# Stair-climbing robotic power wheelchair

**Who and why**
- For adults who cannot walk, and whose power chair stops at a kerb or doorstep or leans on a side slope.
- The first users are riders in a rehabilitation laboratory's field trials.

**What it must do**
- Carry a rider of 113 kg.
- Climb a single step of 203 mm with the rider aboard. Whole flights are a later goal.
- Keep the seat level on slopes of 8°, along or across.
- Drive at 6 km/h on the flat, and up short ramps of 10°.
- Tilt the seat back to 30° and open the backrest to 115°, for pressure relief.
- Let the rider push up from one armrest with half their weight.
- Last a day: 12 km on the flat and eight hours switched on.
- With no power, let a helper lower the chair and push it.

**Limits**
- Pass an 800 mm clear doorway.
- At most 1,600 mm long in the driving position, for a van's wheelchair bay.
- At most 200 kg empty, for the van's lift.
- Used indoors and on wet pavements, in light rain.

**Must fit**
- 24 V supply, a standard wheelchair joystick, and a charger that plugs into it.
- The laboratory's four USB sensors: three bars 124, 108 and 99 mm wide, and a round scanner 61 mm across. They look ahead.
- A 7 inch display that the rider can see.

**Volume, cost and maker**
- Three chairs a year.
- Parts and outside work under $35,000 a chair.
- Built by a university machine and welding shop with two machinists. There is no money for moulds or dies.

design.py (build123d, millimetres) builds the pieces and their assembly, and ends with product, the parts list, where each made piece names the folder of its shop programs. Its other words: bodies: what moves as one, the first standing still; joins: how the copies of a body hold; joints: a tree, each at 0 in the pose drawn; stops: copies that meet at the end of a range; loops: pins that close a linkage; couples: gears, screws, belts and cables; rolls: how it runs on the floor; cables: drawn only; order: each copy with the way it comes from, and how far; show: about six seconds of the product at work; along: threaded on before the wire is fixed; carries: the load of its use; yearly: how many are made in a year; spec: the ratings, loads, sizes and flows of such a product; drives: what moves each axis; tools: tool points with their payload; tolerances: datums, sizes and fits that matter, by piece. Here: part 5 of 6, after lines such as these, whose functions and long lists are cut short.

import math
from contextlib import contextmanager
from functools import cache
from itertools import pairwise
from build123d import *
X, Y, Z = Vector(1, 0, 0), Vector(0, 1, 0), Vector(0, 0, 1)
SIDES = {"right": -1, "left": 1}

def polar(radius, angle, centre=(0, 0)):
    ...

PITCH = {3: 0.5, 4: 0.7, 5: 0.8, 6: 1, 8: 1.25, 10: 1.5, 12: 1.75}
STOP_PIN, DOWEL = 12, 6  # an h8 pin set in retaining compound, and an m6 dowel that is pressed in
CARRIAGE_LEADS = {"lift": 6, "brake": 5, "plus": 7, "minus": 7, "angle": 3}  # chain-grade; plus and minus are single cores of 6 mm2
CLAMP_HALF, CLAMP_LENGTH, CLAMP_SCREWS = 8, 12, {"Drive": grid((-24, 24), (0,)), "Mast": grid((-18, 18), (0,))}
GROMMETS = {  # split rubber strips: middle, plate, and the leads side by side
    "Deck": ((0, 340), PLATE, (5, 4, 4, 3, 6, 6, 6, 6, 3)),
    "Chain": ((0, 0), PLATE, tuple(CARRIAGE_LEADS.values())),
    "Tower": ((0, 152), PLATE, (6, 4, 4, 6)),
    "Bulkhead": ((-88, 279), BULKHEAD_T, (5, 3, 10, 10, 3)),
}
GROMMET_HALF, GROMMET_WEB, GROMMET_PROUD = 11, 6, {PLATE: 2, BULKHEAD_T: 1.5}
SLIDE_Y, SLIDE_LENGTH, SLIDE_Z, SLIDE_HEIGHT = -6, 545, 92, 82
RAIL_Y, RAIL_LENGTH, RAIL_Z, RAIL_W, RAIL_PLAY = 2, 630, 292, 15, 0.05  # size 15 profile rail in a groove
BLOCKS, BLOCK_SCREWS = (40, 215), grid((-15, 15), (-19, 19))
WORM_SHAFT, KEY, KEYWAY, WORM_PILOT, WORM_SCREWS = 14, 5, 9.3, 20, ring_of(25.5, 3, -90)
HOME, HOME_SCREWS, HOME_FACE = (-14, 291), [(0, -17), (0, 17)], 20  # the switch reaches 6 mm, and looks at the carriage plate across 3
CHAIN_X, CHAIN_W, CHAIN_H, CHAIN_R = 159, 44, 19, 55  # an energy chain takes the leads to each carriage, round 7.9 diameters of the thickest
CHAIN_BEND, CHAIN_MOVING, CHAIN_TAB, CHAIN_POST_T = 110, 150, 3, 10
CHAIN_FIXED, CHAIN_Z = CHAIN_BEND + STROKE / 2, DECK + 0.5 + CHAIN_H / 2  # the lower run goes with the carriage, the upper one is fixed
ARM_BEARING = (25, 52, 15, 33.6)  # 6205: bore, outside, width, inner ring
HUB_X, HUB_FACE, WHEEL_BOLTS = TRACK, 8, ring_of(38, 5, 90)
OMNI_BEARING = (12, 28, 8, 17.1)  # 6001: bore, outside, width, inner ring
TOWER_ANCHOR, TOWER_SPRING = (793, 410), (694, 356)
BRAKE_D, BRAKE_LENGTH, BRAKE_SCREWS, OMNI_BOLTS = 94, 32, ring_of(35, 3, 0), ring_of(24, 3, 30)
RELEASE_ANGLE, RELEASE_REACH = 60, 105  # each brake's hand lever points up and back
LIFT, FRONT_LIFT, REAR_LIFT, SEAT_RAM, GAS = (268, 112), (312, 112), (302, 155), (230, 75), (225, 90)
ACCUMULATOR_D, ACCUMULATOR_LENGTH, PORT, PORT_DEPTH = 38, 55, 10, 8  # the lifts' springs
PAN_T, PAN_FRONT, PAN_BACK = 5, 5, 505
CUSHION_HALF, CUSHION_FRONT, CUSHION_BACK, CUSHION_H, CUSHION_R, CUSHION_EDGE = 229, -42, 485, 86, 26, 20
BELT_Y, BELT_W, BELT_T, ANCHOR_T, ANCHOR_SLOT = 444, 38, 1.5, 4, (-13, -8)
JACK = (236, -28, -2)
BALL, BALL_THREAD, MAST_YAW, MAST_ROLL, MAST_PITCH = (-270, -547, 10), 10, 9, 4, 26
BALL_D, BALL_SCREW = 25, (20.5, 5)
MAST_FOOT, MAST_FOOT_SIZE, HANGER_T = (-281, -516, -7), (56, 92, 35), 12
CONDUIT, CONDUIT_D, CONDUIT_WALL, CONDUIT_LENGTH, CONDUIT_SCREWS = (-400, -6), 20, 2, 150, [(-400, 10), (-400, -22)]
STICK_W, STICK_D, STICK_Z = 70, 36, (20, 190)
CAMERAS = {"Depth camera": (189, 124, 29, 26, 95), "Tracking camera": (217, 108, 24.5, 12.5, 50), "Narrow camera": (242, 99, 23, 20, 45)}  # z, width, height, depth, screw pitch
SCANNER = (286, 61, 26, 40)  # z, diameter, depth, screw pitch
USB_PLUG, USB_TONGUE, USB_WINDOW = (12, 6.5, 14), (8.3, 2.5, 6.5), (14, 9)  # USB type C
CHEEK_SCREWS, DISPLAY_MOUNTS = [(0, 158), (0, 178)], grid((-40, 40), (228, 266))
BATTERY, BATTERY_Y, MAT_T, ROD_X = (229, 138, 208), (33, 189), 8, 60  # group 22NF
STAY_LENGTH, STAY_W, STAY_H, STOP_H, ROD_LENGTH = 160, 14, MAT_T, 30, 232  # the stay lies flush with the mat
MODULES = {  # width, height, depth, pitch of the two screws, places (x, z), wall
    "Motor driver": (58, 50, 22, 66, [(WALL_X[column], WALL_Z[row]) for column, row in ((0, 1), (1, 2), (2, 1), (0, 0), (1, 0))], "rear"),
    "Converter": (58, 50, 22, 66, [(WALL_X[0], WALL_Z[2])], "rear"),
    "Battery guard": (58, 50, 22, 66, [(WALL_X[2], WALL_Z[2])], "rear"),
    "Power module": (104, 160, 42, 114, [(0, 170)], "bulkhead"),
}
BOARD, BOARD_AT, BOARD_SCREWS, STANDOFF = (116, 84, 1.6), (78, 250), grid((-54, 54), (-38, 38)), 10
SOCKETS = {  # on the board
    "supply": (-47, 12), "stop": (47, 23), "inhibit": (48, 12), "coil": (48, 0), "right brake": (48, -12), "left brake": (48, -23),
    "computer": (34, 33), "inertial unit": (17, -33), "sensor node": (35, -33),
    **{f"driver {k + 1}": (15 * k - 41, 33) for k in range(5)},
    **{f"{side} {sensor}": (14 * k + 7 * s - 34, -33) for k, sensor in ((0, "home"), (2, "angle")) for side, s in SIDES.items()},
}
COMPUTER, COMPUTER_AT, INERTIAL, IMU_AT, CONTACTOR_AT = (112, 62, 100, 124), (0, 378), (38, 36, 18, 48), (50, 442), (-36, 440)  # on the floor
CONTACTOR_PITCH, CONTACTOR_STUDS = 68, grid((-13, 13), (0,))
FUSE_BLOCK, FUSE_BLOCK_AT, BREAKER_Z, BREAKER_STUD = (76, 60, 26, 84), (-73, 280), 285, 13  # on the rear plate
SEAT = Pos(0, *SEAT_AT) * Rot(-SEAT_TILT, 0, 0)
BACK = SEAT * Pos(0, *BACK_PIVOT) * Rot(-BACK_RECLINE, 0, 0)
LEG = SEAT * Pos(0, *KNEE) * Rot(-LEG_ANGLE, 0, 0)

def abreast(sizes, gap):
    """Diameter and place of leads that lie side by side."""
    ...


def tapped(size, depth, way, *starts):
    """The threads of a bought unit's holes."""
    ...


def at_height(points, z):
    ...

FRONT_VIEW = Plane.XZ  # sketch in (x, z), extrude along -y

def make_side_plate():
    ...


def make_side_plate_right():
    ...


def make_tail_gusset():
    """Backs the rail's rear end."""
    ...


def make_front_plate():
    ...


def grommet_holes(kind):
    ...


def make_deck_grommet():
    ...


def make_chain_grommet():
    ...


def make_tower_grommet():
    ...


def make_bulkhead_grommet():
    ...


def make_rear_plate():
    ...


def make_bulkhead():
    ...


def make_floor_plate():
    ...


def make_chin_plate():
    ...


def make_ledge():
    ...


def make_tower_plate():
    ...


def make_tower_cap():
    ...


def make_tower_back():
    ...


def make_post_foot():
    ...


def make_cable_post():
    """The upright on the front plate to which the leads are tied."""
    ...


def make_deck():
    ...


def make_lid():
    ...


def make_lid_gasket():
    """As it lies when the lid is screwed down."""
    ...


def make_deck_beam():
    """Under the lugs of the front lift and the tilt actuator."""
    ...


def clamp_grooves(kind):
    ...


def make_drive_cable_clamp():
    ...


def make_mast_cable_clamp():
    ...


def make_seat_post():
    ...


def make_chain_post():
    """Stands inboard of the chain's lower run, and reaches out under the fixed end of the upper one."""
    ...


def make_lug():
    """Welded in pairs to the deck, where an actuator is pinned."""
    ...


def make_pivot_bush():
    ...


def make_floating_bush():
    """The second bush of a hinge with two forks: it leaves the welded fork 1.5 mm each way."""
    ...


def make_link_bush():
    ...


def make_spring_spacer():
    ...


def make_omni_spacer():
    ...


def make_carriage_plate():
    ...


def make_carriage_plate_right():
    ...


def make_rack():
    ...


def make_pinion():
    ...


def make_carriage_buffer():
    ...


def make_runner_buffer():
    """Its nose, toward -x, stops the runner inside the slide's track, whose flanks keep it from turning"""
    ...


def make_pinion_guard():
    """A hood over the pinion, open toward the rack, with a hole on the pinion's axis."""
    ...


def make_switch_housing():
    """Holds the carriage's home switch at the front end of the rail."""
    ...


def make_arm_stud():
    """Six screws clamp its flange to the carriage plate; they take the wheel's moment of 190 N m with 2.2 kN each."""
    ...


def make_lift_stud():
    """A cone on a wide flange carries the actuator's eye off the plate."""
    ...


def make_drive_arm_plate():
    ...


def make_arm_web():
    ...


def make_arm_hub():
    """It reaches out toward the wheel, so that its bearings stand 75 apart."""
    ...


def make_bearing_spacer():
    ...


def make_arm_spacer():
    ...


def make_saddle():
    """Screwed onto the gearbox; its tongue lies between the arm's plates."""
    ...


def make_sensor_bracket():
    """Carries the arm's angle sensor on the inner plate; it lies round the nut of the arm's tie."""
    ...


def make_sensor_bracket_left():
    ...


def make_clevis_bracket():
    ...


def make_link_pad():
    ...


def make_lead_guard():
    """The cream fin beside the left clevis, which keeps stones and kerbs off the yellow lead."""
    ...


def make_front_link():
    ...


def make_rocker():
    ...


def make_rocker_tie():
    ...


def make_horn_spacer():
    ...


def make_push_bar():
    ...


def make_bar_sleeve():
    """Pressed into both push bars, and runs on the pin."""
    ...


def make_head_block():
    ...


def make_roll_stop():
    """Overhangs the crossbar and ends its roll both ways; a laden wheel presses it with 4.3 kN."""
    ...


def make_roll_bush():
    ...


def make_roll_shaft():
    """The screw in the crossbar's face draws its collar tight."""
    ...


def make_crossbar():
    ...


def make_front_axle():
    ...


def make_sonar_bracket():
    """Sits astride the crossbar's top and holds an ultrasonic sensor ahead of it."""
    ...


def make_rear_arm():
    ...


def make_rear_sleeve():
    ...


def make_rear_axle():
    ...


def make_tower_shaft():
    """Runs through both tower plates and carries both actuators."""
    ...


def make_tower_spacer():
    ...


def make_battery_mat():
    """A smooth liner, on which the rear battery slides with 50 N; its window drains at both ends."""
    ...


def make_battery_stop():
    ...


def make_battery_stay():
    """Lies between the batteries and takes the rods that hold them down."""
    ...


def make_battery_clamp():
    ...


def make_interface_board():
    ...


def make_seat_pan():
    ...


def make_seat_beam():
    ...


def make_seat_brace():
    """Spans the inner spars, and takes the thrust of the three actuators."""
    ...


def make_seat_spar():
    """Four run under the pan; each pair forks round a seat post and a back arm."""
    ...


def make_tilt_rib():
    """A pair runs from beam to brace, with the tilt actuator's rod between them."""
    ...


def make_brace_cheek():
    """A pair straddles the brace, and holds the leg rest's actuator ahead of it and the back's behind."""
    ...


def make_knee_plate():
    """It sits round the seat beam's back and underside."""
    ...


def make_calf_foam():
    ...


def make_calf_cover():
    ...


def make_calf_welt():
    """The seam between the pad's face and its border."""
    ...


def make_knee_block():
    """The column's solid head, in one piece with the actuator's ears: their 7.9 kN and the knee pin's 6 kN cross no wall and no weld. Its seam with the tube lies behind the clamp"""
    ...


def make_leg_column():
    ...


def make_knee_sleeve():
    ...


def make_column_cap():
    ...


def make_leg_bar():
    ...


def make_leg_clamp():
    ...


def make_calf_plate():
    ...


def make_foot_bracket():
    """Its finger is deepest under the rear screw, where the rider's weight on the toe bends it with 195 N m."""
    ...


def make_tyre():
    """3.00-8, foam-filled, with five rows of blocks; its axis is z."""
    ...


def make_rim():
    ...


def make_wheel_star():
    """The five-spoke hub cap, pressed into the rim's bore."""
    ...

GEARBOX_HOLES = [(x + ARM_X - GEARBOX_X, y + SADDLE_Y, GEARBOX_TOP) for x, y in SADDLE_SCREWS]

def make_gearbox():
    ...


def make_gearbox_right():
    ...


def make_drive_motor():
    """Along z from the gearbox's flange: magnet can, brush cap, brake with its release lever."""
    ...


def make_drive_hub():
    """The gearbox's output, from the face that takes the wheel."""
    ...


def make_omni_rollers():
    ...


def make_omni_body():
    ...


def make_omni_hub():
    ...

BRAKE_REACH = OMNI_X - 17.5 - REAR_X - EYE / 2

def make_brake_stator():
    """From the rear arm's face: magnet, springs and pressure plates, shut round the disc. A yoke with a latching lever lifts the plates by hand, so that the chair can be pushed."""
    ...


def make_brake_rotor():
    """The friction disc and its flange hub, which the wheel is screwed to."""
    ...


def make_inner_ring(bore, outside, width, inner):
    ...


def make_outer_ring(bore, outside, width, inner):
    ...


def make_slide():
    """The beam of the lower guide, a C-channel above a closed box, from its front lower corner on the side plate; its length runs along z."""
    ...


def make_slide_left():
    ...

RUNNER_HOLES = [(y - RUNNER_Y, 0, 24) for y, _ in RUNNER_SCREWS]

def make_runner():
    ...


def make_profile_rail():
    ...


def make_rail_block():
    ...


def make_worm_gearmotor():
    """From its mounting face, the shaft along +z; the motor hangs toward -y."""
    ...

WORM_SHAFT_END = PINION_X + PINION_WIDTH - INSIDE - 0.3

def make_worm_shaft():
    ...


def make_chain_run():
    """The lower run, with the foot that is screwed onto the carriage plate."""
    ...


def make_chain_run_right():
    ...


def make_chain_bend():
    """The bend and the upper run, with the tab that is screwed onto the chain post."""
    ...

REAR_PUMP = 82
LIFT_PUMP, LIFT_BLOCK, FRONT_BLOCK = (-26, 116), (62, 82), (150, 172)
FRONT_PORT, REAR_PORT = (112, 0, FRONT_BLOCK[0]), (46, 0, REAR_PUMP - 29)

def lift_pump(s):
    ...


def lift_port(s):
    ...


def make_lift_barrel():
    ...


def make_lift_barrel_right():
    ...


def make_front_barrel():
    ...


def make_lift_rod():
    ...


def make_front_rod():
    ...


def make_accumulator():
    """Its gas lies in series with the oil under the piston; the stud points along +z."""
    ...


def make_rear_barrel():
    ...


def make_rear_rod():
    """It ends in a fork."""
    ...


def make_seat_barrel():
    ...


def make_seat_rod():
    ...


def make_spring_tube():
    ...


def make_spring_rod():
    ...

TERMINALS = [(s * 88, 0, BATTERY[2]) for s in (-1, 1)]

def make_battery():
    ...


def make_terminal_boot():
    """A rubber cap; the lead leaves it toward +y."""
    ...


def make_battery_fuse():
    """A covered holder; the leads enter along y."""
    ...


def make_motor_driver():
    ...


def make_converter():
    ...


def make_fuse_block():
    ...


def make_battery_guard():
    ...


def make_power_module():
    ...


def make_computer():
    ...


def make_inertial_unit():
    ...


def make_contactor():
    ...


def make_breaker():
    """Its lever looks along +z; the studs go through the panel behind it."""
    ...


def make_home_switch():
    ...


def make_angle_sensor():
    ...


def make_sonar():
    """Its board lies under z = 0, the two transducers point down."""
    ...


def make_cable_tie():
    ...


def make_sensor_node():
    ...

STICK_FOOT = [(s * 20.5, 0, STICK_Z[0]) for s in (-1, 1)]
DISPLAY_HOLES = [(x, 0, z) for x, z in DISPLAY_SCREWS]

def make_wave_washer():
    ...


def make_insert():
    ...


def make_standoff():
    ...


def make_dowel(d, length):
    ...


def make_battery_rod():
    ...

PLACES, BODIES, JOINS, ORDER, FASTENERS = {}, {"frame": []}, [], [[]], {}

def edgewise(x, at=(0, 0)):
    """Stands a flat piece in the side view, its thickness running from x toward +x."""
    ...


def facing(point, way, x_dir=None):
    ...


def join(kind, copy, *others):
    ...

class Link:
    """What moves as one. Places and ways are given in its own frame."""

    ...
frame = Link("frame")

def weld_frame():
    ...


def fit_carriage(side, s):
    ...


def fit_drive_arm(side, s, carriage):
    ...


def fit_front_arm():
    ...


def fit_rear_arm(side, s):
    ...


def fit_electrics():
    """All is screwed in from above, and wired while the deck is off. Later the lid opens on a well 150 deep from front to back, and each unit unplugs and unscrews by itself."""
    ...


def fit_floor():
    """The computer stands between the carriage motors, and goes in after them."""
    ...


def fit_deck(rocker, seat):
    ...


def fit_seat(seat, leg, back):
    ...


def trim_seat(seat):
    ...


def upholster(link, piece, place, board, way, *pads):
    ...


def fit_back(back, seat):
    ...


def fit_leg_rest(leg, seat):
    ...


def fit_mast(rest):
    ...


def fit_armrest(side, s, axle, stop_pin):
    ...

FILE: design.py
def fit_cushion(seat):
    place = Pos(0, (CUSHION_FRONT + CUSHION_BACK) / 2, PAN_T)
    cover = upholster(seat, "Cushion", place, "Seat pan-1", Z)
    join("sew", seat.fit("Cushion welt", place, -Y, 60), cover)
    join("sew", seat.fit("Cushion handle", Pos(0, CUSHION_FRONT, PAN_T) * FRONT_VIEW.location, -Y), cover)
    seat.fit("Jack plug", facing(JACK, X), X)
    seat.fit("Lap belt", Pos(0, BELT_Y, 0), in_place="threaded")


def assemble():
    weld_frame()
    fit_electrics()
    wheels = [fit_drive_arm(side, s, fit_carriage(side, s)) for side, s in SIDES.items()]
    rocker, front_wheels = fit_front_arm()
    frame.fit("Tower shaft", edgewise(0, TOWER_ANCHOR), X, 180)
    wheels += front_wheels + [fit_rear_arm(side, s) for side, s in SIDES.items()]
    fit_floor()
    seat, leg, back = Link("seat", SEAT), Link("leg rest", LEG), Link("back", BACK)
    fit_deck(rocker, seat)
    fit_seat(seat, leg, back)
    fit_leg_rest(leg, seat)
    axle, stop_pins = fit_back(back, seat)
    trim_seat(seat)
    rests = [fit_armrest(side, s, axle, pin) for (side, s), pin in zip(SIDES.items(), stop_pins)]
    fit_mast(rests[0])
    fit_cushion(seat)
    return wheels


WHEELS = assemble()


# ======== Parts lists

ALU, BARE, BLACK = "aluminium 6061-T6", "aluminium", "#1b1c1e paint"
SLATE, CREAM, DARK_STEEL = "#4d535a paint", "#e9e2cc plastic", "#6d6a63 paint"
MADE = {  # (material, finish): pieces
    (ALU, BARE): ["Side plate", "Side plate right", "Front plate", "Rear plate", "Bulkhead", "Lid", "Floor plate", "Chin plate", "Ledge", "Tail gusset", "Tower plate", "Tower cap", "Tower back", "Post foot", "Cable post", "Deck", "Deck beam", "Seat post", "Chain post", "Lug",
                  "Arm web", "Saddle", "Arm spacer", "Spring spacer", "Clevis bracket", "Front link", "Rocker", "Rocker tie", "Horn spacer", "Push bar", "Head block", "Crossbar", "Rear arm",
                  "Tower spacer", "Battery stay", "Battery stop", "Battery clamp", "Conduit clamp", "Conduit"],
    (ALU, BLACK): ["Seat pan", "Seat beam", "Seat brace", "Seat spar", "Tilt rib", "Brace cheek", "Knee plate", "Back plate", "Back bracket", "Back arm", "Level crank", "Level link", "Back tube", "Recline crank", "Armrest axle", "Armrest stop", "Armrest arm", "Armrest strut", "Armrest block",
                   "Armrest rail", "Calf plate", "Foot bracket", "Foot bracket right", "Mast hanger"],
    (ALU, "#2b2d30 paint"): ["Footplate", "Footplate right", "Seat rail", "Seat rail right"],
    (ALU, SLATE): ["Knee block", "Leg column", "Leg bar", "Leg clamp"],
    (ALU, "#697079 paint"): ["Mast foot"],
    ("aluminium 7075-T6", DARK_STEEL): ["Carriage plate", "Carriage plate right"],
    ("aluminium 7075-T6", BARE): ["Arm hub"],
    ("structural steel S355", DARK_STEEL): ["Drive arm plate"],
    ("structural steel S355", "blackened steel"): ["Roll stop", "Belt anchor"],
    ("alloy steel 42CrMo4", "zinc steel"): ["Arm stud", "Lift stud", "Tower shaft", "Front axle", "Rear axle", "Roll shaft"],
    ("steel C45", "zinc steel"): ["Bearing spacer", "Omni spacer"],
    ("steel C45", "blackened steel"): ["Rack", "Pinion"],
    ("phosphor bronze", "bronze"): ["Pivot bush", "Floating bush", "Axle bush", "Link bush", "Roll bush", "Bar sleeve", "Rear sleeve", "Knee sleeve"],
    ("acetal (POM)", "black plastic"): ["Link pad", "Carriage buffer", "Runner buffer"],
    ("ABS", CREAM): ["Switch housing", "Sensor bracket", "Sensor bracket left", "Pinion guard", "Lead guard"],
    ("ABS", "white plastic"): ["Sonar bracket"],
    ("PETG", "#17181a plastic"): ["Camera bracket", "Drive cable clamp", "Mast cable clamp"],
    ("ABS", "#17181a plastic"): ["Armrest base", "Battery mat", "Heel guard", "Column cap", "Fascia block", "Conduit grommet"],
    ("ABS", "#303337 plastic"): ["Display housing", "Rail cap"],
    ("ABS", "#69717a plastic"): ["Fascia"],
    ("rubber EPDM", "black rubber"): ["Deck grommet", "Chain grommet", "Tower grommet", "Bulkhead grommet", "Lid gasket"],
    ("foam", "grey foam"): ["Cushion foam", "Back foam", "Bolster foam", "Bolster foam right", "Calf foam", "Arm foam"],
    ("fabric", "#232b35 fabric"): ["Cushion cover", "Cushion welt", "Calf cover", "Calf welt"],
    ("fabric", "#3a3e42 fabric"): ["Cushion handle"],
    ("leather", "#59646e leather"): ["Back cover"],
    ("leather", "#222427 leather"): ["Arm cover", "Back welt"],
    ("FR4", "green"): ["Interface board"],
}
PLANNED = {"Battery stay": {"threads": tapped(6, STAY_H, Z, (-ROD_X, 0, 0), (ROD_X, 0, 0))}}

GEARMOTOR = "geared DC motor 24 V 350 W 107 rpm, for wheelchairs, with spring brake and encoder"
WHEEL = "drive wheel 3.00-8, foam-filled, on a five-bolt rim"
OMNI = "double omni wheel 152 mm, 125 kg, with 28 x 8 bearing seats"
WORM = "DC motor 24 V 60 W with self-locking worm gear size 30, 45 rpm, 6 N m, with slip clutch 35 N m and encoder"
GUIDE, SLIDE = f"profile rail guide size 15, {RAIL_LENGTH} long, with flange blocks", f"S-section linear slide 82 x 24 x {SLIDE_LENGTH} with floating ball runner"
VALVES = "with check valves, manual lowering valve, accumulator port and lock-out valve, pressure and stroke sensors"
EHA, FRONT_EHA = [f"electro-hydraulic actuator 24 V 250 W 5 kN, {closed} closed, stroke {stroke}, {VALVES}" for closed, stroke in (LIFT, FRONT_LIFT)]
REAR_EHA = f"electro-hydraulic actuator 24 V 180 W 3.5 kN, stroke {REAR_LIFT[1]}, {VALVES}"
RAM = "in-line linear actuator 24 V 60 W 4 kN, 12 kN static, stroke 75, self-locking, with potentiometer and hand crank socket"
BRAKE = "spring-applied disc brake 24 V 15 W, 12 N m, with flange hub and latching hand release"
CHAIN = f"energy chain {CHAIN_W} x {CHAIN_H}, R {CHAIN_R}, made up with five chain-grade leads and their plugs"
GAS_SPRING, BALL_MOUNT = "gas spring 6/15, 400 N, stroke 90", f"ball mount {BALL_D} mm with split clamp and M10 stud"
CAMERA_NAMES = {"Depth": "stereo depth camera 124 mm, USB 5 V 2 W", "Tracking": "tracking camera 108 mm, USB 5 V 1.5 W", "Narrow": "stereo depth camera 99 mm, USB 5 V 2 W"}
SCANNER_NAME = "scanning depth sensor 61 mm, USB 5 V 3 W"


def unit(name, finish, grams, material="mild steel S235", threads=None):
    return {"bought": name, "finish": finish, "material": material, "grams": grams, **({"threads": threads} if threads else {})}


BOUGHT = {
    "Tyre": unit(WHEEL, "#27292b rubber", 2700, "rubber"),
    "Rim": unit(WHEEL, BLACK, 1100, "aluminium A380"),
    "Wheel star": unit("five-spoke hub cap for the 3.00-8 rim", BARE, 300, "aluminium A380"),
    **{name: unit(GEARMOTOR, "#8d8e8a paint", 2900, "aluminium A380", tapped(8, 16, -Z, *[(s * x, y, z) for x, y, z in GEARBOX_HOLES])) for name, s in (("Gearbox", 1), ("Gearbox right", -1))},
    "Drive motor": unit(GEARMOTOR, BLACK, 3900),
    "Drive hub": unit(GEARMOTOR, "#8a7a52 paint", 1200, threads=tapped(8, 14, -Z, *at_height(WHEEL_BOLTS, 0))),
    "Omni rollers": unit(OMNI, "#8f9086 rubber", 110, "TPU"),
    "Omni body": unit(OMNI, "#24272b plastic", 190, "PA6-GF30"),
    "Omni hub": unit(OMNI, BARE, 90, ALU),
    **{f"{ring} ring {size}": {"bought": f"BEARING {size}"} for ring in ("Inner", "Outer") for size in (6205, 6001)},
    "Brake stator": unit(BRAKE, "zinc steel", 1030, threads=tapped(5, 11, Z, *at_height(BRAKE_SCREWS, 0))),
    "Brake rotor": unit(BRAKE, BARE, 180, ALU, tapped(5, 12, -Z, *at_height(OMNI_BOLTS, BRAKE_REACH))),
    "Slide": unit(SLIDE, "zinc steel", 2400),
    "Slide left": unit(SLIDE, "zinc steel", 2400),
    "Runner": unit(SLIDE, "zinc steel", 370, threads=tapped(6, 14, -Z, *RUNNER_HOLES)),
    "Profile rail": unit(GUIDE, "steel", 910, "bearing steel 100Cr6"),
    "Rail block": unit(GUIDE, "steel", 170, "bearing steel 100Cr6", tapped(5, 9, -Z, *at_height(BLOCK_SCREWS, 24))),
    "Worm gearmotor": unit(WORM, BLACK, 2100, threads=tapped(6, 12, -Z, *at_height(WORM_SCREWS, 0))),
    "Worm shaft": unit(WORM, "steel", 70, "steel C45", tapped(6, 12, -Z, (0, 0, WORM_SHAFT_END))),
    **{"Chain run" + hand: unit(CHAIN, "black plastic", 40, "PA6-GF30") for hand in ("", " right")},
    "Chain bend": unit(CHAIN, "black plastic", 280, "PA6-GF30"),
    **{name: unit(EHA, BLACK, 2900, ALU, tapped(PORT, PORT_DEPTH + 1, Z, lift_port(s))) for name, s in (("Lift barrel", 1), ("Lift barrel right", -1))},
    "Lift rod": unit(EHA, "chrome", 420, "steel C45"),
    "Front barrel": unit(FRONT_EHA, BLACK, 2500, ALU, tapped(PORT, PORT_DEPTH + 1, Z, FRONT_PORT)),
    "Front rod": unit(FRONT_EHA, "chrome", 480, "steel C45"),
    "Rear barrel": unit(REAR_EHA, "#3a3b3c paint", 1900, ALU, tapped(PORT, PORT_DEPTH + 1, Z, REAR_PORT)),
    "Rear rod": unit(REAR_EHA, "chrome", 510, "steel C45"),
    # At the 34 bar of the laden chair a drive wheel has 90 N/mm and 25 mm of droop; the valves lock the gas out for a climb
    "Accumulator": unit("diaphragm accumulator 20 cm3, charged to 15 bar, with M10 stud", BLACK, 220, threads=[{"male": True, "d": PORT, "pitch": PITCH[PORT], "from": [0, 0, 0], "to": [0, 0, PORT_DEPTH]}]),
    "Seat barrel": unit(RAM, BLACK, 1400, ALU),
    "Seat rod": unit(RAM, "stainless steel", 300, "stainless steel 304"),
    "Spring tube": unit(GAS_SPRING, BLACK, 90),
    "Spring rod": unit(GAS_SPRING, "chrome", 45, "steel C45"),
    "Battery": unit("sealed lead-acid battery 12 V 55 Ah, group 22NF, with carrying strap", "#1d1e20 plastic", 17000, "ABS"),
    "Battery rod": {"bought": f"ROD M6x{ROD_LENGTH}"},
    "Battery fuse": unit("bolt-down fuse 32 V 150 A in a covered holder", "black plastic", 45, "PBT-GF30"),
    "Terminal boot": unit("battery terminal boot", "black rubber", 4, "rubber EPDM"),
    "Breaker": unit("sealed panel circuit breaker 24 V 120 A, switchable, with covered studs", "#a82018 plastic", 130, "bakelite"),
    "Contactor": unit("sealed contactor 24 V 100 A, coil 24 V 3 W", "black plastic", 200, "PBT-GF30"),
    "Fuse block": unit("covered fuse block 24 V 150 A, eight blade fuses on a switched and a live bus, with negative bus", "black plastic", 190, "PBT-GF30"),
    "Power module": unit("wheelchair power module 24 V 2 x 90 A, with brake outputs, inhibit input and switched auxiliary output", BLACK, 1200, "aluminium A380"),
    "Motor driver": unit("dual DC motor driver 24 V 2 x 25 A, with CAN, valve outputs, encoder and analogue inputs", "#22324f paint", 110, ALU),
    "Battery guard": unit("battery guard 24 V 20 A: low-voltage cut-out with remote on/off input", "#22324f paint", 110, ALU),
    "Converter": unit("DC converter 24 V to 12 V 8 A", BARE, 140, ALU),
    "Computer": unit("fanless embedded computer 12 V 25 W", "#3a3d40 paint", 750, ALU),
    "Inertial unit": unit("inertial measurement unit 5 V 0.3 W, 2 g, 150 deg/s", "#c2571a paint", 40, ALU),
    "Home switch": unit("flat inductive proximity switch 5 V, 6 mm on all metals", "black plastic", 12, "PBT-GF30"),
    "Angle sensor": unit("inclination sensor 5 V", "black plastic", 5, "PBT-GF30"),
    "Sonar": unit("ultrasonic range sensor 5 V", BARE, 9, "FR4"),
    "Sensor node": unit("microcontroller module 5 V, 45 x 18", "#4d8a55 plastic", 7, "FR4"),
    "Cable tie": unit("cable tie 4.8 mm", "black plastic", 1, "PA6") | {"flexible": True},
    "Lap belt": unit("lap belt 38 mm with buckle and two slide buckles", "#1c1d1f fabric", 220, "fabric"),
    "Ball stud": unit(BALL_MOUNT, "blackened steel", 80, threads=[{"male": True, "d": BALL_THREAD, "pitch": PITCH[BALL_THREAD], "from": [0, 0, MAST_FOOT[2] - BALL[2]], "to": [0, 0, MAST_FOOT[2] - BALL[2] - 15]}]),
    "Ball socket": unit(BALL_MOUNT, BLACK, 55, ALU, tapped(6, 9, -X, (-1, *BALL_SCREW))),
    "Joystick": unit("wheelchair joystick module 24 V with screen, speaker and charging socket", "#141517 plastic", 480, "PC-ABS",
                     tapped(4, 9, Z, *STICK_FOOT) + [t for s in (-1, 1) for t in tapped(4, 9, X * -s, *[(s * STICK_W / 2, *p) for p in CHEEK_SCREWS])]),
    "Stop button": unit("latching emergency stop switch 24 V 3 A, 16 mm, with two break contacts", "#c0281e plastic", 15, "PA6", [{"male": True, "d": 16, "pitch": 1, "from": [0, 0, 0], "to": [0, 0, -14]}]),
    "Button nut": unit("panel nut M16 x 1", "zinc steel", 3, threads=[{"male": False, "d": 16, "pitch": 1, "from": [0, 0, 0], "to": [0, 0, 4]}]),
    **{f"{kind} camera": unit(name, "#dfe2e5 paint", 70, ALU, tapped(3, 4.5, Z, *[(s * CAMERAS[f"{kind} camera"][4] / 2, 0, 0) for s in (-1, 1)])) for kind, name in CAMERA_NAMES.items()},
    **{f"{kind} glass": unit(name, "#0b0c0e plastic", 8, "PC") for kind, name in CAMERA_NAMES.items()},
    "Scanner": unit(SCANNER_NAME, "#dfe2e5 paint", 90, ALU, tapped(3, 4.5, Z, *[(s * SCANNER[3] / 2, 0, 0) for s in (-1, 1)])),
    "Scanner glass": unit(SCANNER_NAME, "#0b0c0e plastic", 8, "PC"),
    "Display": unit("7 inch touch display with single-board computer and fan, 12 V 15 W", "#101113 plastic", 380, "PC", tapped(3, 6, Y, *DISPLAY_HOLES)),
    "Jack plug": unit("3.5 mm jack plug, moulded on its lead", "black plastic", 5, "PVC"),
    "USB plug": unit("moulded USB-C plug of a made-up lead", "black plastic", 3, "PVC"),
    "Wave washer": unit("wave spring washer 16.5 x 24 x 0.5, 1.6 high when free", "blackened steel", 1, "spring steel"),
    "Thrust washer": unit("PTFE-faced thrust washer 12 x 24 x 1.5", "bronze", 4, "phosphor bronze"),
    "Insert": {"bought": "INSERT M4x6"},
    "Standoff": unit(f"hexagon standoff M3 x {STANDOFF}, male and female", "brass", 2, "brass",
                     [{"male": True, "d": 3, "pitch": PITCH[3], "from": [0, 0, 0], "to": [0, 0, -6]}, *tapped(3, 7, -Z, (0, 0, STANDOFF))]),
    f"Stop pin {STOP_PIN}x30": unit(f"hardened dowel pin {STOP_PIN} h8 x 30", "steel", 27, "bearing steel 100Cr6"),
    f"Dowel {DOWEL}x24": {"bought": f"ISO2338 {DOWEL}x24"},
}


# ======== Cables
# Supply: two 12 V 55 Ah batteries give 24 V; a 150 A fuse lies in their link, the 120 A breaker on the rear plate in the plus lead; all mains are 25 mm2.
#   A slope of 15 degrees asks 89 A, the wheels' peak 147 A, which breaker and fuse pass for minutes.
# Power module, 2 x 90 A, straight on the breaker: the joystick, and both drive motors (18 A rated, 74 peak), each on two cores of 6 mm2, with a lead of its own for brake and encoder.
#   It sleeps when the joystick is switched off, and the charger in the joystick's socket reaches the batteries through it, off or flat.
# Actuator rail, 24 V 100 A: breaker, contactor, switched bus of the fuse block.
# Logic rail, 24 V 7 A: breaker, a 10 A fuse on the live bus, battery guard. The joystick's on/off key works the guard through the module's auxiliary output, and it cuts off below 21 V.
#   It feeds the interface board (fuse 2.5 A; 5 V 1 A) and the converter (12 V 8 A: computer, display).
# Stop button: one contact feeds the contactor's coil and the rear brakes (0.63 A each), the other closes the power module's inhibit loop.
#   The board's watchdog relay lies in that loop too: if the program hangs or the logic rail fails, the wheels stop with all else.
# Drivers, 2 x 25 A, each on 2 x 1.5 mm2 and a 20 A fuse (its two motors draw 15 A at most), with valves, encoders, pressure and stroke sensors in the motors' leads:
#   1 right carriage and right drive lift, 2 both rear lifts, 3 left carriage and left drive lift, 4 front lift and tilt, 5 leg rest and recline.
# Interface board: the five drivers on CAN, the coil, both rear brakes, the stop button, two home switches, two angle sensors, the inertial unit, and the sensor node with its two sonars.
# Computer: the interface board, the power module, the spare lead, and the display, whose own computer reads the four cameras.

CABLES = []


def socket(copy, point, way=Z):
    """Where a lead leaves a piece, given in the piece's own frame."""
    piece, k = copy.rsplit("-", 1)
    link = Link(next(name for name, members in BODIES.items() if copy in members), PLACES[piece][int(k) - 1])
    return link.name, link.point(point), link.way(way)


def module_size(name):
    return {**MODULES, "Fuse block": FUSE_BLOCK, "Computer": COMPUTER, "Inertial unit": INERTIAL}[name][:3]


def module(name, x, k=1):
    _, height, depth = module_size(name)
    return socket(f"{name}-{k}", (x, 9 - height / 2, depth))


def terminal(name, x, k=1):
    """In the edge across from the sockets."""
    return socket(f"{name}-{k}", (x, module_size(name)[1] / 2, 10), Y)


def on_board(name):
    return socket("Interface board-1", (*SOCKETS[name], BOARD[2]))


def post(battery, s, way):
    return socket(f"Battery-{battery}", Vector(TERMINALS[s > 0]) + Z * 5 + way * 9, way)


def grip(kind, k, groove, face):
    """Where a lead meets one face of the kth cable clamp of its kind."""
    return socket(f"{kind} cable clamp-{2 * k - 1}", (clamp_grooves(kind)[groove][1], face * CLAMP_LENGTH / 2, CLAMP_HALF), Y * face)


def gland(kind, hole, face, k=1):
    """Where a lead meets one face of the kth grommet of its kind: 1 is the upper or the front one."""
    t = GROMMETS[kind][1]
    return socket(f"{kind} grommet-{2 * k - 1}", (grommet_holes(kind)[hole][1], 0, face * (t / 2 + GROMMET_PROUD[t])), Z * face)


def outlet(x, depth):
    """In the power module's upper edge."""
    return socket("Power module-1", (x, -module_size("Power module")[1] / 2, depth), -Y)


def chain_gland(s, lead, face):
    return gland("Chain", list(CARRIAGE_LEADS).index(lead), face, 1 + (s > 0))


def chain_end(s, lead, moving):
    """Where a lead leaves an energy chain."""
    x = s * dict(zip(CARRIAGE_LEADS, abreast(list(CARRIAGE_LEADS.values()), 1.5)))[lead][1]
    if moving:
        return socket("Chain run" + " right" * (s < 0) + "-1", (x, CHAIN_MOVING, CHAIN_Z), Y)
    return socket(f"Chain bend-{1 + (s > 0)}", (x, CHAIN_FIXED, CHAIN_Z + 2 * CHAIN_R), Y)


def carriage_grip(s, lead, face):
    """1 is the clamp's upper face."""
    return grip("Drive", 1 + (s > 0), -1 - list(CARRIAGE_LEADS).index(lead), face * s)


def course(d, start, end, stretches, s):
    """From socket to socket round the corners of each stretch (link, corner, ...); from link to link it hangs in a free bight. s mirrors the corners."""
    plug = lambda link, point, way: [(link, point), (link, point + way * (10 + 3 * d))]
    corners = [*plug(*start), *[(link, Vector(s * x, y, z)) for link, *points in stretches for x, y, z in points], *plug(*end)[::-1]]
    legs, through = [b - a for (_, a), (_, b) in pairwise(corners)], [start]
    bends = [0, *[math.tan(math.radians(a.get_angle(b)) / 2) + 0.05 for a, b in pairwise(legs)], 0]
    for k in range(1, len(corners) - 1 if stretches else 0):
        (link, p), sides = corners[k], ((k - 1, legs[k - 1]), (k + 1, legs[k]))
        cut = min(60, *[leg.length * bends[k] / (bends[k] + bends[j]) for j, leg in sides])
        for j, leg in sides:
            point = p + leg.normalized() * (j - k) * cut
            if corners[j][0] == link and min((point - through[-1][1]).length, (point - end[1]).length) > 0.5:
                through.append((link, point, leg.normalized()))
    return [[link, list(point), list(way)] for link, point, way in (*through, (end[0], end[1], -end[2]))]

def cable(d, colour, start, end, *stretches, s=1):
    CABLES.append({"d": d, "finish": f"{colour} rubber", "through": course(d, start, end, stretches, s)})


def carry_on(start, end, *stretches, s=1):
    """The last cable goes on from the far side of a grommet, a clamp or the conduit."""
    CABLES[-1]["through"] += course(CABLES[-1]["d"], start, end, stretches, s)


# ---- Supply
for k, way in ((2, Y), (1, -Y)):
    cable(10, "black", post(k, 1, way), socket("Battery fuse-1", Z * 8 - way * 25, -way))
cable(10, "red", post(1, -1, Y), gland("Bulkhead", 3, 1))
carry_on(gland("Bulkhead", 3, -1), socket("Breaker-1", (0, BREAKER_STUD, -30), -Z), ("frame", (-46, 391, 282), (-28, 416, 289)))
cable(10, "black", post(2, -1, Y), gland("Bulkhead", 2, 1), ("frame", (-104, 127, 313), (-108, 151, 322)))
carry_on(gland("Bulkhead", 2, -1), module("Fuse block", 27), ("frame", (-86, 393, 293), (-92, 420, 297)))
cable(10, "red", socket("Breaker-1", (7, -BREAKER_STUD, -22), X), socket("Fuse block-1", (-38, 8, 14), -X))
cable(10, "red", socket("Breaker-1", (0, -BREAKER_STUD, -30), -Z), socket("Contactor-1", (*CONTACTOR_STUDS[1], 50)), ("frame", (-15, 442, 230), (-22, 438, 203)))
cable(10, "red", socket("Contactor-1", (*CONTACTOR_STUDS[0], 50)), module("Fuse block", -27), ("frame", (-48, 429, 227), (-47, 435, 257)))
cable(10, "red", module("Fuse block", -9), module("Power module", -26), ("frame", (-46, 418, 273), (-43, 413, 268)))
cable(10, "black", module("Fuse block", 9), module("Power module", -40), ("frame", (-63, 420, 274), (-59, 413, 268)))
cable(3, "red", on_board("coil"), socket("Contactor-1", (0, 22, 30), Y), ("frame", (32, 475, 224), (11, 465, 191), (-13, 481, 149)))
cable(4, "red", terminal("Fuse block", -32), module("Battery guard", 19), ("frame", (-34, 498, 202), (-21, 464, 166), (7, 449, 138)))
cable(3, "grey", module("Power module", 28), module("Battery guard", -19), ("frame", (45, 381, 199), (70, 402, 142), (85, 443, 116)))
cable(3, "grey", on_board("inhibit"), module("Power module", 42), ("frame", (139, 442, 308), (82, 393, 293)))

# ---- Drive motors, carriages, drive lifts and rear lifts: both sides alike
for k, (side, s) in enumerate(SIDES.items(), 1):
    carriage, arm = side + " carriage", side + " drive arm"
    motor = lambda z: socket(f"Drive motor-{k}", (s * z, -18, 190))
    tower = lambda hole, face: gland("Tower", hole if s < 0 else -1 - hole, face)
    for lead, depth, rise, drop, swing in (
        ("brake", 10, [(103, 328, 377), (122, 329, 393), (140, 329, 422)], [(166, 215, 354), (209, 297, 362), (198, 356, 312)], [(214, 300, 101)]),
        ("plus", 20, [(105, 337, 380), (121, 336, 392), (141, 338, 416)], [(176, 238, 349), (191, 285, 356), (196, 333, 338)], [(214, 292, 112)]),
        ("minus", 30, [(102, 376, 382), (135, 378, 398), (157, 361, 423)], [(184, 231, 325), (189, 277, 309), (196, 320, 306)], [(216, 288, 123)]),
    ):
        cable(CARRIAGE_LEADS[lead], "black", outlet(44 * s, depth), chain_gland(s, lead, -1))
        carry_on(chain_gland(s, lead, 1), chain_end(s, lead, False), ("frame", *rise), s=s)
        cable(CARRIAGE_LEADS[lead], "black", chain_end(s, lead, True), carriage_grip(s, lead, 1), (carriage, *drop), s=s)
        carry_on(carriage_grip(s, lead, -1), motor(depth - 20), (arm, *swing), s=s)
    cable(6, "black", module("Motor driver", 6 * -s, 2 * k - 1), chain_gland(s, "lift", -1), ("frame", (75, 429, 138), (65, 376, 172), (110, 345, 231)), s=s)
    carry_on(chain_gland(s, "lift", 1), chain_end(s, "lift", False), ("frame", (104, 327, 387), (123, 333, 408), (132, 333, 421)), s=s)
    cable(6, "black", chain_end(s, "lift", True), carriage_grip(s, "lift", 1), (carriage, (178, 269, 358), (195, 316, 359), (194, 359, 324)), s=s)
    carry_on(carriage_grip(s, "lift", -1), socket("Lift barrel-1" if s > 0 else "Lift barrel right-1", (*lift_pump(s), LIFT_PUMP[0]), -Z),
             (carriage, (217, 389, 214), (276, 402, 212)), s=s)
    cable(3, "black", chain_end(s, "angle", True), carriage_grip(s, "angle", 1), (carriage, (188, 222, 347), (210, 320, 361), (206, 337, 299)), s=s)
    carry_on(carriage_grip(s, "angle", -1), socket(f"Angle sensor-{k}", (8, 0, 8), X), (carriage, (195, 303, 177), (197, 242, 133)),
             (arm, (198, 172, 219), (199, 116, 262)), s=s)
    cable(6, "black", module("Motor driver", 19 * -s, 2 * k - 1), socket(f"Worm gearmotor-{k}", (s * 24, -150, -11), X * s), ("frame", (110, 456, 128), (113, 454, 122)), s=s)
    cable(6, "black", module("Motor driver", 19 * -s, 2), tower(0, 1), ("frame", (17, 458, 133), (17, 471, 152)), s=s)
    carry_on(tower(0, -1), socket(f"Rear barrel-{k}", (45, 0, REAR_PUMP + 36)), ("frame", (37, 578, 166), (72, 614, 197), (118, 676, 210)), s=s)

# ---- Rear brakes, front lift and seat
cable(4, "black", on_board("right brake"), gland("Tower", 1, 1), ("frame", (77, 476, 277), (46, 468, 225), (10, 481, 174)))
carry_on(gland("Tower", 1, -1), socket("Brake stator-1", (*polar(BRAKE_D / 2, -RELEASE_ANGLE), 16), X.rotate(Axis.Z, -RELEASE_ANGLE)), ("frame", (-83, 577, 199), (-151, 567, 76)), ("right rear arm", (-123, 705, 73)))
cable(4, "black", on_board("left brake"), gland("Tower", 2, 1), ("frame", (70, 475, 253), (41, 470, 207), (18, 482, 172)))
carry_on(gland("Tower", 2, -1), socket("Brake stator-2", (-BRAKE_D / 2, 0, 16), -X), ("frame", (87, 571, 201), (148, 576, 68)), ("left rear arm", (122, 716, 75)))
cable(6, "black", module("Motor driver", 6, 4), gland("Deck", 4, -1), ("frame", (-76, 419, 229), (-57, 380, 250), (-28, 357, 268)))
carry_on(gland("Deck", 4, 1), socket("Front barrel-1", (60, 0, FRONT_BLOCK[0] - 100), -Z), ("frame", (-30, 294, 353), (-34, 287, 353)))
cable(6, "black", module("Motor driver", -6, 4), gland("Deck", 5, -1), ("frame", (-55, 424, 221), (-31, 392, 235), (-10, 366, 256)))
carry_on(gland("Deck", 5, 1), socket("Seat barrel-1", (-24, 0, 48), -X), ("frame", (7, 311, 365), (5, 268, 380)))
cable(6, "black", module("Motor driver", 19, 5), gland("Deck", 6, -1), ("frame", (-8, 436, 211), (0, 381, 233)))
carry_on(gland("Deck", 6, 1), socket("Seat barrel-2", (-24, 0, 48), -X), ("frame", (-65, 211, 499)), ("seat", (-57, 149, 446), (-57, 114, 453)))
cable(6, "black", module("Motor driver", 6, 5), gland("Deck", 7, -1), ("frame", (-7, 402, 233), (15, 366, 260)))
carry_on(gland("Deck", 7, 1), socket("Seat barrel-3", (24, 0, 48), X), ("frame", (62, 300, 446)), ("seat", (45, 83, 857)))

# ---- In the well
cable(5, "red", terminal("Fuse block", 21), module("Motor driver", -6, 1), ("frame", (-71, 487, 218), (-58, 471, 207), (-63, 466, 185)))
cable(5, "red", terminal("Fuse block", 10), module("Motor driver", 6, 2), ("frame", (-34, 452, 212), (-20, 450, 161), (-14, 453, 136)))
cable(5, "red", terminal("Fuse block", -1), module("Motor driver", 6, 3), ("frame", (-46, 490, 218), (-19, 478, 202), (45, 469, 168)))
cable(5, "red", terminal("Fuse block", -11), module("Motor driver", 19, 4), ("frame", (-22, 434, 220), (-73, 409, 209)))
cable(5, "red", terminal("Fuse block", -22), module("Motor driver", -6, 5), ("frame", (-39, 475, 225), (-22, 461, 230)))
cable(4, "red", module("Battery guard", 6), module("Converter", -19), ("frame", (0, 449, 107), (-37, 460, 103)))
cable(3, "red", module("Battery guard", -6), on_board("supply"), ("frame", (79, 471, 121), (76, 468, 141)))
cable(3, "grey", on_board("driver 1"), module("Motor driver", -19, 1), ("frame", (-19, 463, 183), (-43, 469, 168)))
cable(3, "grey", on_board("driver 2"), module("Motor driver", -6, 2), ("frame", (38, 478, 196), (23, 471, 140)))
cable(3, "grey", on_board("driver 3"), module("Motor driver", 19, 3), ("frame", (52, 469, 196), (54, 471, 177)))
cable(3, "grey", on_board("driver 4"), module("Motor driver", -19, 4), ("frame", (16, 475, 242), (-11, 471, 231)))
cable(3, "grey", on_board("driver 5"), module("Motor driver", -19, 5), ("frame", (32, 470, 243), (26, 471, 230)))
cable(4, "red", module("Converter", 0), module("Computer", 44), ("frame", (-75, 456, 130), (-67, 439, 165), (-60, 426, 177)))
cable(3, "grey", on_board("computer"), module("Computer", 0), ("frame", (-1, 478, 261), (-2, 403, 195)))
cable(4, "grey", module("Power module", 0), module("Computer", -20), ("frame", (6, 379, 221), (11, 388, 207)))

# ---- Sensors
cable(3, "grey", on_board("inertial unit"), module("Inertial unit", 0), ("frame", (99, 476, 237), (65, 471, 152), (57, 462, 123)))
cable(3, "black", on_board("right angle"), chain_gland(-1, "angle", -1), ("frame", (67, 466, 270), (2, 484, 277), (-34, 440, 279)))
carry_on(chain_gland(-1, "angle", 1), chain_end(-1, "angle", False), ("frame", (112, 343, 374), (145, 335, 405), (163, 329, 426)), s=-1)
cable(3, "black", on_board("left angle"), chain_gland(1, "angle", -1), ("frame", (108, 451, 271), (104, 429, 284), (98, 412, 291)))
carry_on(chain_gland(1, "angle", 1), chain_end(1, "angle", False), ("frame", (112, 343, 374), (145, 335, 405), (163, 329, 426)))
cable(3, "black", on_board("right home"), gland("Bulkhead", 1, -1), ("frame", (46, 467, 210), (-13, 474, 228), (-28, 433, 229), (-87, 366, 273)))
carry_on(gland("Bulkhead", 1, 1), socket("Home switch-1", (-8, 0, HOME_FACE - 4.5), -X), ("frame", (-114, 98, 313), (-136, 18, 320), (-145, -17, 321), (-150, -33, 315)))
cable(3, "black", on_board("left home"), gland("Bulkhead", 4, -1), ("frame", (94, 464, 258), (-10, 485, 271), (-29, 424, 285), (-63, 371, 268)))
carry_on(gland("Bulkhead", 4, 1), socket("Home switch-2", (-8, 0, HOME_FACE - 4.5), -X), ("frame", (-30, 232, 286), (34, 138, 301), (101, 42, 317), (146, -24, 321), (151, -33, 315)))
cable(5, "yellow", on_board("sensor node"), gland("Bulkhead", 0, -1), ("frame", (79, 472, 286), (-2, 475, 288), (-35, 450, 294), (-78, 398, 306)))
carry_on(gland("Bulkhead", 0, 1), socket("Sensor node-1", (17, 4, 6), Y), ("frame", (-101, 181, 288), (-84, 91, 295), (-112, -62, 290), (-76, -64, 297), (-9, -39, 282),
         (59, -48, 293), (93, -85, 256), (70, -69, 136), (74, -73, 26)), ("front arm", (77, -205, 33), (52, -218, 114)))  # down the front plate, and in a bight round the arm's pivot
for k, s in enumerate(SIDES.values(), 1):
    cable(3, "black", socket("Sensor node-1", (s * 22, -6, 2), X * s), socket(f"Sonar-{k}", (-s * 22.5, 0, -2), X * -s), ("front arm", (42, -328, 117)),
          ("crossbar", (35, -355, 101)), s=s)
cable(3, "yellow", module("Computer", -40), gland("Deck", 8, -1), ("frame", (41, 389, 198), (43, 350, 274)))
carry_on(gland("Deck", 8, 1), socket("Jack plug-1", (0, 0, 0), -Z), ("frame", (54, 354, 384)), ("seat", (81, 396, 450), (140, 367, 448), (163, 288, 462), (179, 219, 471), (204, 101, 457), (231, 17, 483), (245, -73, 528), (229, -123, 513)))

# ---- Up the right armrest to the mast; each lead leaves the back straight past its edge and hangs in a bight, which the armrest takes up as it is raised
cable(5, "yellow", outlet(-28, 30), gland("Deck", 0, -1))
carry_on(gland("Deck", 0, 1), grip("Mast", 1, 0, 1), ("frame", (-46, 313, 383)), ("seat", (-62, 293, 459)))
carry_on(grip("Mast", 1, 0, -1), grip("Mast", 2, 0, 1), ("seat", (-111, 381, 444), (-142, 397, 450)), ("back", (-151, 498, 508)))
carry_on(grip("Mast", 2, 0, -1), socket("Conduit-1", (0, 0, CONDUIT_LENGTH + 3)), ("right armrest", (-276, 557, 567), (-306, 535, 578), (-388, 329, 574), (-399, 309, 609)))
carry_on(socket("Conduit-1", (0, 0, -3), -Z), socket("Joystick-1", (-STICK_W / 2, 0, 32), -X), ("right armrest", (-336, 16, 728)))
cable(4, "black", module("Converter", 19), gland("Deck", 1, -1), ("frame", (-55, 436, 123), (-40, 414, 154), (-53, 365, 239)))
carry_on(gland("Deck", 1, 1), grip("Mast", 1, 1, 1), ("frame", (-34, 319, 378)), ("seat", (-55, 297, 457)))
carry_on(grip("Mast", 1, 1, -1), grip("Mast", 2, 1, 1), ("seat", (-98, 380, 440), (-177, 396, 440)), ("back", (-142, 507, 498)))
carry_on(grip("Mast", 2, 1, -1), grip("Mast", 3, 1, -1), ("back", (-258, 510, 558)), ("right armrest", (-250, 341, 505)))
carry_on(grip("Mast", 3, 1, 1), socket("Display-1", (-62, -7, -40), -Z), ("right armrest", (-278, 16, 619), (-313, -58, 831)))
cable(4, "black", module("Computer", 22), gland("Deck", 2, -1), ("frame", (-20, 380, 212), (-19, 351, 257)))
carry_on(gland("Deck", 2, 1), grip("Mast", 1, 2, 1), ("frame", (-25, 320, 378)), ("seat", (-49, 296, 457)))
carry_on(grip("Mast", 1, 2, -1), grip("Mast", 2, 2, 1), ("seat", (-91, 385, 449), (-168, 398, 438)), ("back", (-145, 507, 523)))
carry_on(grip("Mast", 2, 2, -1), grip("Mast", 3, 2, -1), ("back", (-279, 518, 563)), ("right armrest", (-265, 356, 510)))
carry_on(grip("Mast", 3, 2, 1), socket("USB plug-5", (0, 0, USB_PLUG[2])), ("right armrest", (-252, 44, 726), (-92, -101, 940)))
cable(3, "black", on_board("stop"), gland("Deck", 3, -1), ("frame", (14, 478, 285), (-14, 462, 280)))
carry_on(gland("Deck", 3, 1), grip("Mast", 1, 3, 1), ("frame", (-17, 326, 371)), ("seat", (-44, 304, 457)))
carry_on(grip("Mast", 1, 3, -1), grip("Mast", 2, 3, 1), ("seat", (-79, 382, 446), (-168, 403, 435)), ("back", (-144, 516, 528)))
carry_on(grip("Mast", 2, 3, -1), grip("Mast", 3, 3, -1), ("back", (-289, 530, 554)), ("right armrest", (-273, 390, 514)))
carry_on(grip("Mast", 3, 3, 1), socket("Stop button-1", (0, 0, 4 - MAST_FOOT_SIZE[2]), -Z), ("right armrest", (-273, 201, 720), (-273, 94, 655)))

# ---- Inside the display, with slack to lift the screen off
cable(3, "black", socket("USB plug-1", (0, 0, USB_PLUG[2])), socket("Display-1", (80, -10, -26), -Z), ("right armrest", (-202, -50, 921)))
cable(3, "black", socket("USB plug-2", (0, 0, USB_PLUG[2])), socket("Display-1", (62, -10, -26), -Z), ("right armrest", (-223, -57, 927)))
cable(3, "black", socket("USB plug-3", (0, 0, USB_PLUG[2])), socket("Display-1", (-10, -10, 0), -X), ("right armrest", (-261, -74, 927), (-276, -79, 940)))
cable(3, "black", socket("USB plug-4", (0, 0, USB_PLUG[2])), socket("Display-1", (70, -10, 30), Z), ("right armrest", (-212, -96, 999)))


def copies(name, piece):
    return [place * piece for place in PLACES[name]]


if __name__ == "__main__":
    assembly = Compound(children=[
        *copies("Floor plate", make_floor_plate()),  # Floor plate
        *copies("Side plate right", make_side_plate_right()),  # Side plate right
        *copies("Side plate", make_side_plate()),  # Side plate
        *copies("Front plate", make_front_plate()),  # Front plate
        *copies("Rear plate", make_rear_plate()),  # Rear plate
        *copies("Chin plate", make_chin_plate()),  # Chin plate
        *copies("Battery stay", make_battery_stay()),  # Battery stay
        *copies("Battery stop", make_battery_stop()),  # Battery stop
        *copies("Bulkhead", make_bulkhead()),  # Bulkhead
        *copies("Ledge", make_ledge()),  # Ledge
        *copies("Tail gusset", make_tail_gusset()),  # Tail gusset
        *copies("Tower plate", make_tower_plate()),  # Tower plate
        *copies("Tower back", make_tower_back()),  # Tower back
        *copies("Tower cap", make_tower_cap()),  # Tower cap
        *copies("Post foot", make_post_foot()),  # Post foot
        *copies("Cable post", make_cable_post()),  # Cable post
        *copies("Slide", make_slide()),  # Slide
        *copies("Profile rail", make_profile_rail()),  # Profile rail
        *copies("Runner", make_runner()),  # Runner
        *copies("Rail block", make_rail_block()),  # Rail block
        *copies("Worm gearmotor", make_worm_gearmotor()),  # Worm gearmotor
        *copies("Worm shaft", make_worm_shaft()),  # Worm shaft
        *copies("Pinion", make_pinion()),  # Pinion
        *copies("Pinion guard", make_pinion_guard()),  # Pinion guard
        *copies("Carriage buffer", make_carriage_buffer()),  # Carriage buffer
        *copies("Runner buffer", make_runner_buffer()),  # Runner buffer
        *copies("Switch housing", make_switch_housing()),  # Switch housing
        *copies("Home switch", make_home_switch()),  # Home switch
        *copies("Carriage plate right", make_carriage_plate_right()),  # Carriage plate right
        *copies("Arm stud", make_arm_stud()),  # Arm stud
        *copies("Lift stud", make_lift_stud()),  # Lift stud
        *copies("Rack", make_rack()),  # Rack
        *copies("Dowel 6x24", make_dowel(DOWEL + 0.01, 24)),  # Dowel 6x24
        *copies("Drive cable clamp", make_drive_cable_clamp()),  # Drive cable clamp
        *copies("Arm hub", make_arm_hub()),  # Arm hub
        *copies("Outer ring 6205", make_outer_ring(*ARM_BEARING)),  # Outer ring 6205
        *copies("Inner ring 6205", make_inner_ring(*ARM_BEARING)),  # Inner ring 6205
        *copies("Bearing spacer", make_bearing_spacer()),  # Bearing spacer
        *copies("Drive arm plate", make_drive_arm_plate()),  # Drive arm plate
        *copies("Arm web", make_arm_web()),  # Arm web
        *copies("Gearbox right", make_gearbox_right()),  # Gearbox right
        *copies("Drive hub", make_drive_hub()),  # Drive hub
        *copies("Drive motor", make_drive_motor()),  # Drive motor
        *copies("Saddle", make_saddle()),  # Saddle
        *copies("Arm spacer", make_arm_spacer()),  # Arm spacer
        *copies("Sensor bracket", make_sensor_bracket()),  # Sensor bracket
        *copies("Angle sensor", make_angle_sensor()),  # Angle sensor
        *copies("Spring spacer", make_spring_spacer()),  # Spring spacer
        *copies("Spring tube", make_spring_tube()),  # Spring tube
        *copies("Spring rod", make_spring_rod()),  # Spring rod
        *copies("Lift barrel right", make_lift_barrel_right()),  # Lift barrel right
        *copies("Lift rod", make_lift_rod()),  # Lift rod
        *copies("Accumulator", make_accumulator()),  # Accumulator
        *copies("Tyre", make_tyre()),  # Tyre
        *copies("Rim", make_rim()),  # Rim
        *copies("Wheel star", make_wheel_star()),  # Wheel star
        *copies("Slide left", make_slide_left()),  # Slide left
        *copies("Carriage plate", make_carriage_plate()),  # Carriage plate
        *copies("Gearbox", make_gearbox()),  # Gearbox
        *copies("Sensor bracket left", make_sensor_bracket_left()),  # Sensor bracket left
        *copies("Lift barrel", make_lift_barrel()),  # Lift barrel
        *copies("Clevis bracket", make_clevis_bracket()),  # Clevis bracket
        *copies("Link pad", make_link_pad()),  # Link pad
        *copies("Head block", make_head_block()),  # Head block
        *copies("Roll bush", make_roll_bush()),  # Roll bush
        *copies("Front link", make_front_link()),  # Front link
        *copies("Link bush", make_link_bush()),  # Link bush
        *copies("Crossbar", make_crossbar()),  # Crossbar
        *copies("Front axle", make_front_axle()),  # Front axle
        *copies("Roll shaft", make_roll_shaft()),  # Roll shaft
        *copies("Roll stop", make_roll_stop()),  # Roll stop
        *copies("Sensor node", make_sensor_node()),  # Sensor node
        *copies("Sonar bracket", make_sonar_bracket()),  # Sonar bracket
        *copies("Sonar", make_sonar()),  # Sonar
        *copies("Cable tie", make_cable_tie()),  # Cable tie
        *copies("Rocker tie", make_rocker_tie()),  # Rocker tie
        *copies("Rocker", make_rocker()),  # Rocker
        *copies("Lead guard", make_lead_guard()),  # Lead guard
        *copies("Insert", make_insert()),  # Insert
        *copies("Push bar", make_push_bar()),  # Push bar
        *copies("Bar sleeve", make_bar_sleeve()),  # Bar sleeve
        *copies("Omni hub", make_omni_hub()),  # Omni hub
        *copies("Omni rollers", make_omni_rollers()),  # Omni rollers
        *copies("Omni body", make_omni_body()),  # Omni body
        *copies("Outer ring 6001", make_outer_ring(*OMNI_BEARING)),  # Outer ring 6001
        *copies("Inner ring 6001", make_inner_ring(*OMNI_BEARING)),  # Inner ring 6001
        *copies("Omni spacer", make_omni_spacer()),  # Omni spacer
        *copies("Tower shaft", make_tower_shaft()),  # Tower shaft
        *copies("Tower spacer", make_tower_spacer()),  # Tower spacer
        *copies("Rear barrel", make_rear_barrel()),  # Rear barrel
        *copies("Rear rod", make_rear_rod()),  # Rear rod
        *copies("Rear arm", make_rear_arm()),  # Rear arm
        *copies("Rear sleeve", make_rear_sleeve()),  # Rear sleeve
        *copies("Pivot bush", make_pivot_bush()),  # Pivot bush
        *copies("Rear axle", make_rear_axle()),  # Rear axle
        *copies("Brake stator", make_brake_stator()),  # Brake stator
        *copies("Brake rotor", make_brake_rotor()),  # Brake rotor
        *copies("Tower grommet", make_tower_grommet()),  # Tower grommet
        *copies("Bulkhead grommet", make_bulkhead_grommet()),  # Bulkhead grommet
        *copies("Breaker", make_breaker()),  # Breaker
        *copies("Contactor", make_contactor()),  # Contactor
        *copies("Fuse block", make_fuse_block()),  # Fuse block
        *copies("Inertial unit", make_inertial_unit()),  # Inertial unit
        *copies("Standoff", make_standoff()),  # Standoff
        *copies("Interface board", make_interface_board()),  # Interface board
        *copies("Motor driver", make_motor_driver()),  # Motor driver
        *copies("Converter", make_converter()),  # Converter
        *copies("Battery guard", make_battery_guard()),  # Battery guard
        *copies("Power module", make_power_module()),  # Power module
        *copies("Computer", make_computer()),  # Computer
        *copies("Battery mat", make_battery_mat()),  # Battery mat
        *copies("Deck", make_deck()),  # Deck
        *copies("Chain post", make_chain_post()),  # Chain post
        *copies("Seat post", make_seat_post()),  # Seat post
        *copies("Deck beam", make_deck_beam()),  # Deck beam
        *copies("Lug", make_lug()),  # Lug
        *copies("Floating bush", make_floating_bush()),  # Floating bush
        *copies("Deck grommet", make_deck_grommet()),  # Deck grommet
        *copies("Chain grommet", make_chain_grommet()),  # Chain grommet
        *copies("Lid gasket", make_lid_gasket()),  # Lid gasket
        *copies("Lid", make_lid()),  # Lid
        *copies("Chain run right", make_chain_run_right()),  # Chain run right
        *copies("Chain run", make_chain_run()),  # Chain run
        *copies("Chain bend", make_chain_bend()),  # Chain bend
        *copies("Battery", make_battery()),  # Battery
        *copies("Battery rod", make_battery_rod()),  # Battery rod
        *copies("Battery clamp", make_battery_clamp()),  # Battery clamp
        *copies("Battery fuse", make_battery_fuse()),  # Battery fuse
        *copies("Terminal boot", make_terminal_boot()),  # Terminal boot
        *copies("Seat barrel", make_seat_barrel()),  # Seat barrel
        *copies("Seat rod", make_seat_rod()),  # Seat rod
        *copies("Front barrel", make_front_barrel()),  # Front barrel
        *copies("Front rod", make_front_rod()),  # Front rod
        *copies("Horn spacer", make_horn_spacer()),  # Horn spacer
        *copies("Seat pan", make_seat_pan()),  # Seat pan
        *copies("Seat beam", make_seat_beam()),  # Seat beam
        *copies("Seat brace", make_seat_brace()),  # Seat brace
        *copies("Brace cheek", make_brace_cheek()),  # Brace cheek
        *copies("Knee plate", make_knee_plate()),  # Knee plate
        *copies("Tilt rib", make_tilt_rib()),  # Tilt rib
        *copies("Seat spar", make_seat_spar()),  # Seat spar
        *copies("Mast cable clamp", make_mast_cable_clamp()),  # Mast cable clamp
        *copies("Knee block", make_knee_block()),  # Knee block
        *copies("Leg column", make_leg_column()),  # Leg column
        *copies("Knee sleeve", make_knee_sleeve()),  # Knee sleeve
        *copies("Column cap", make_column_cap()),  # Column cap
        *copies("Leg clamp", make_leg_clamp()),  # Leg clamp
        *copies("Calf plate", make_calf_plate()),  # Calf plate
        *copies("Leg bar", make_leg_bar()),  # Leg bar
        *copies("Calf foam", make_calf_foam()),  # Calf foam
        *copies("Calf cover", make_calf_cover()),  # Calf cover
        *copies("Calf welt", make_calf_welt()),  # Calf welt
        *copies("Wave washer", make_wave_washer()),  # Wave washer
        *copies("Foot bracket", make_foot_bracket()),  # Foot bracket
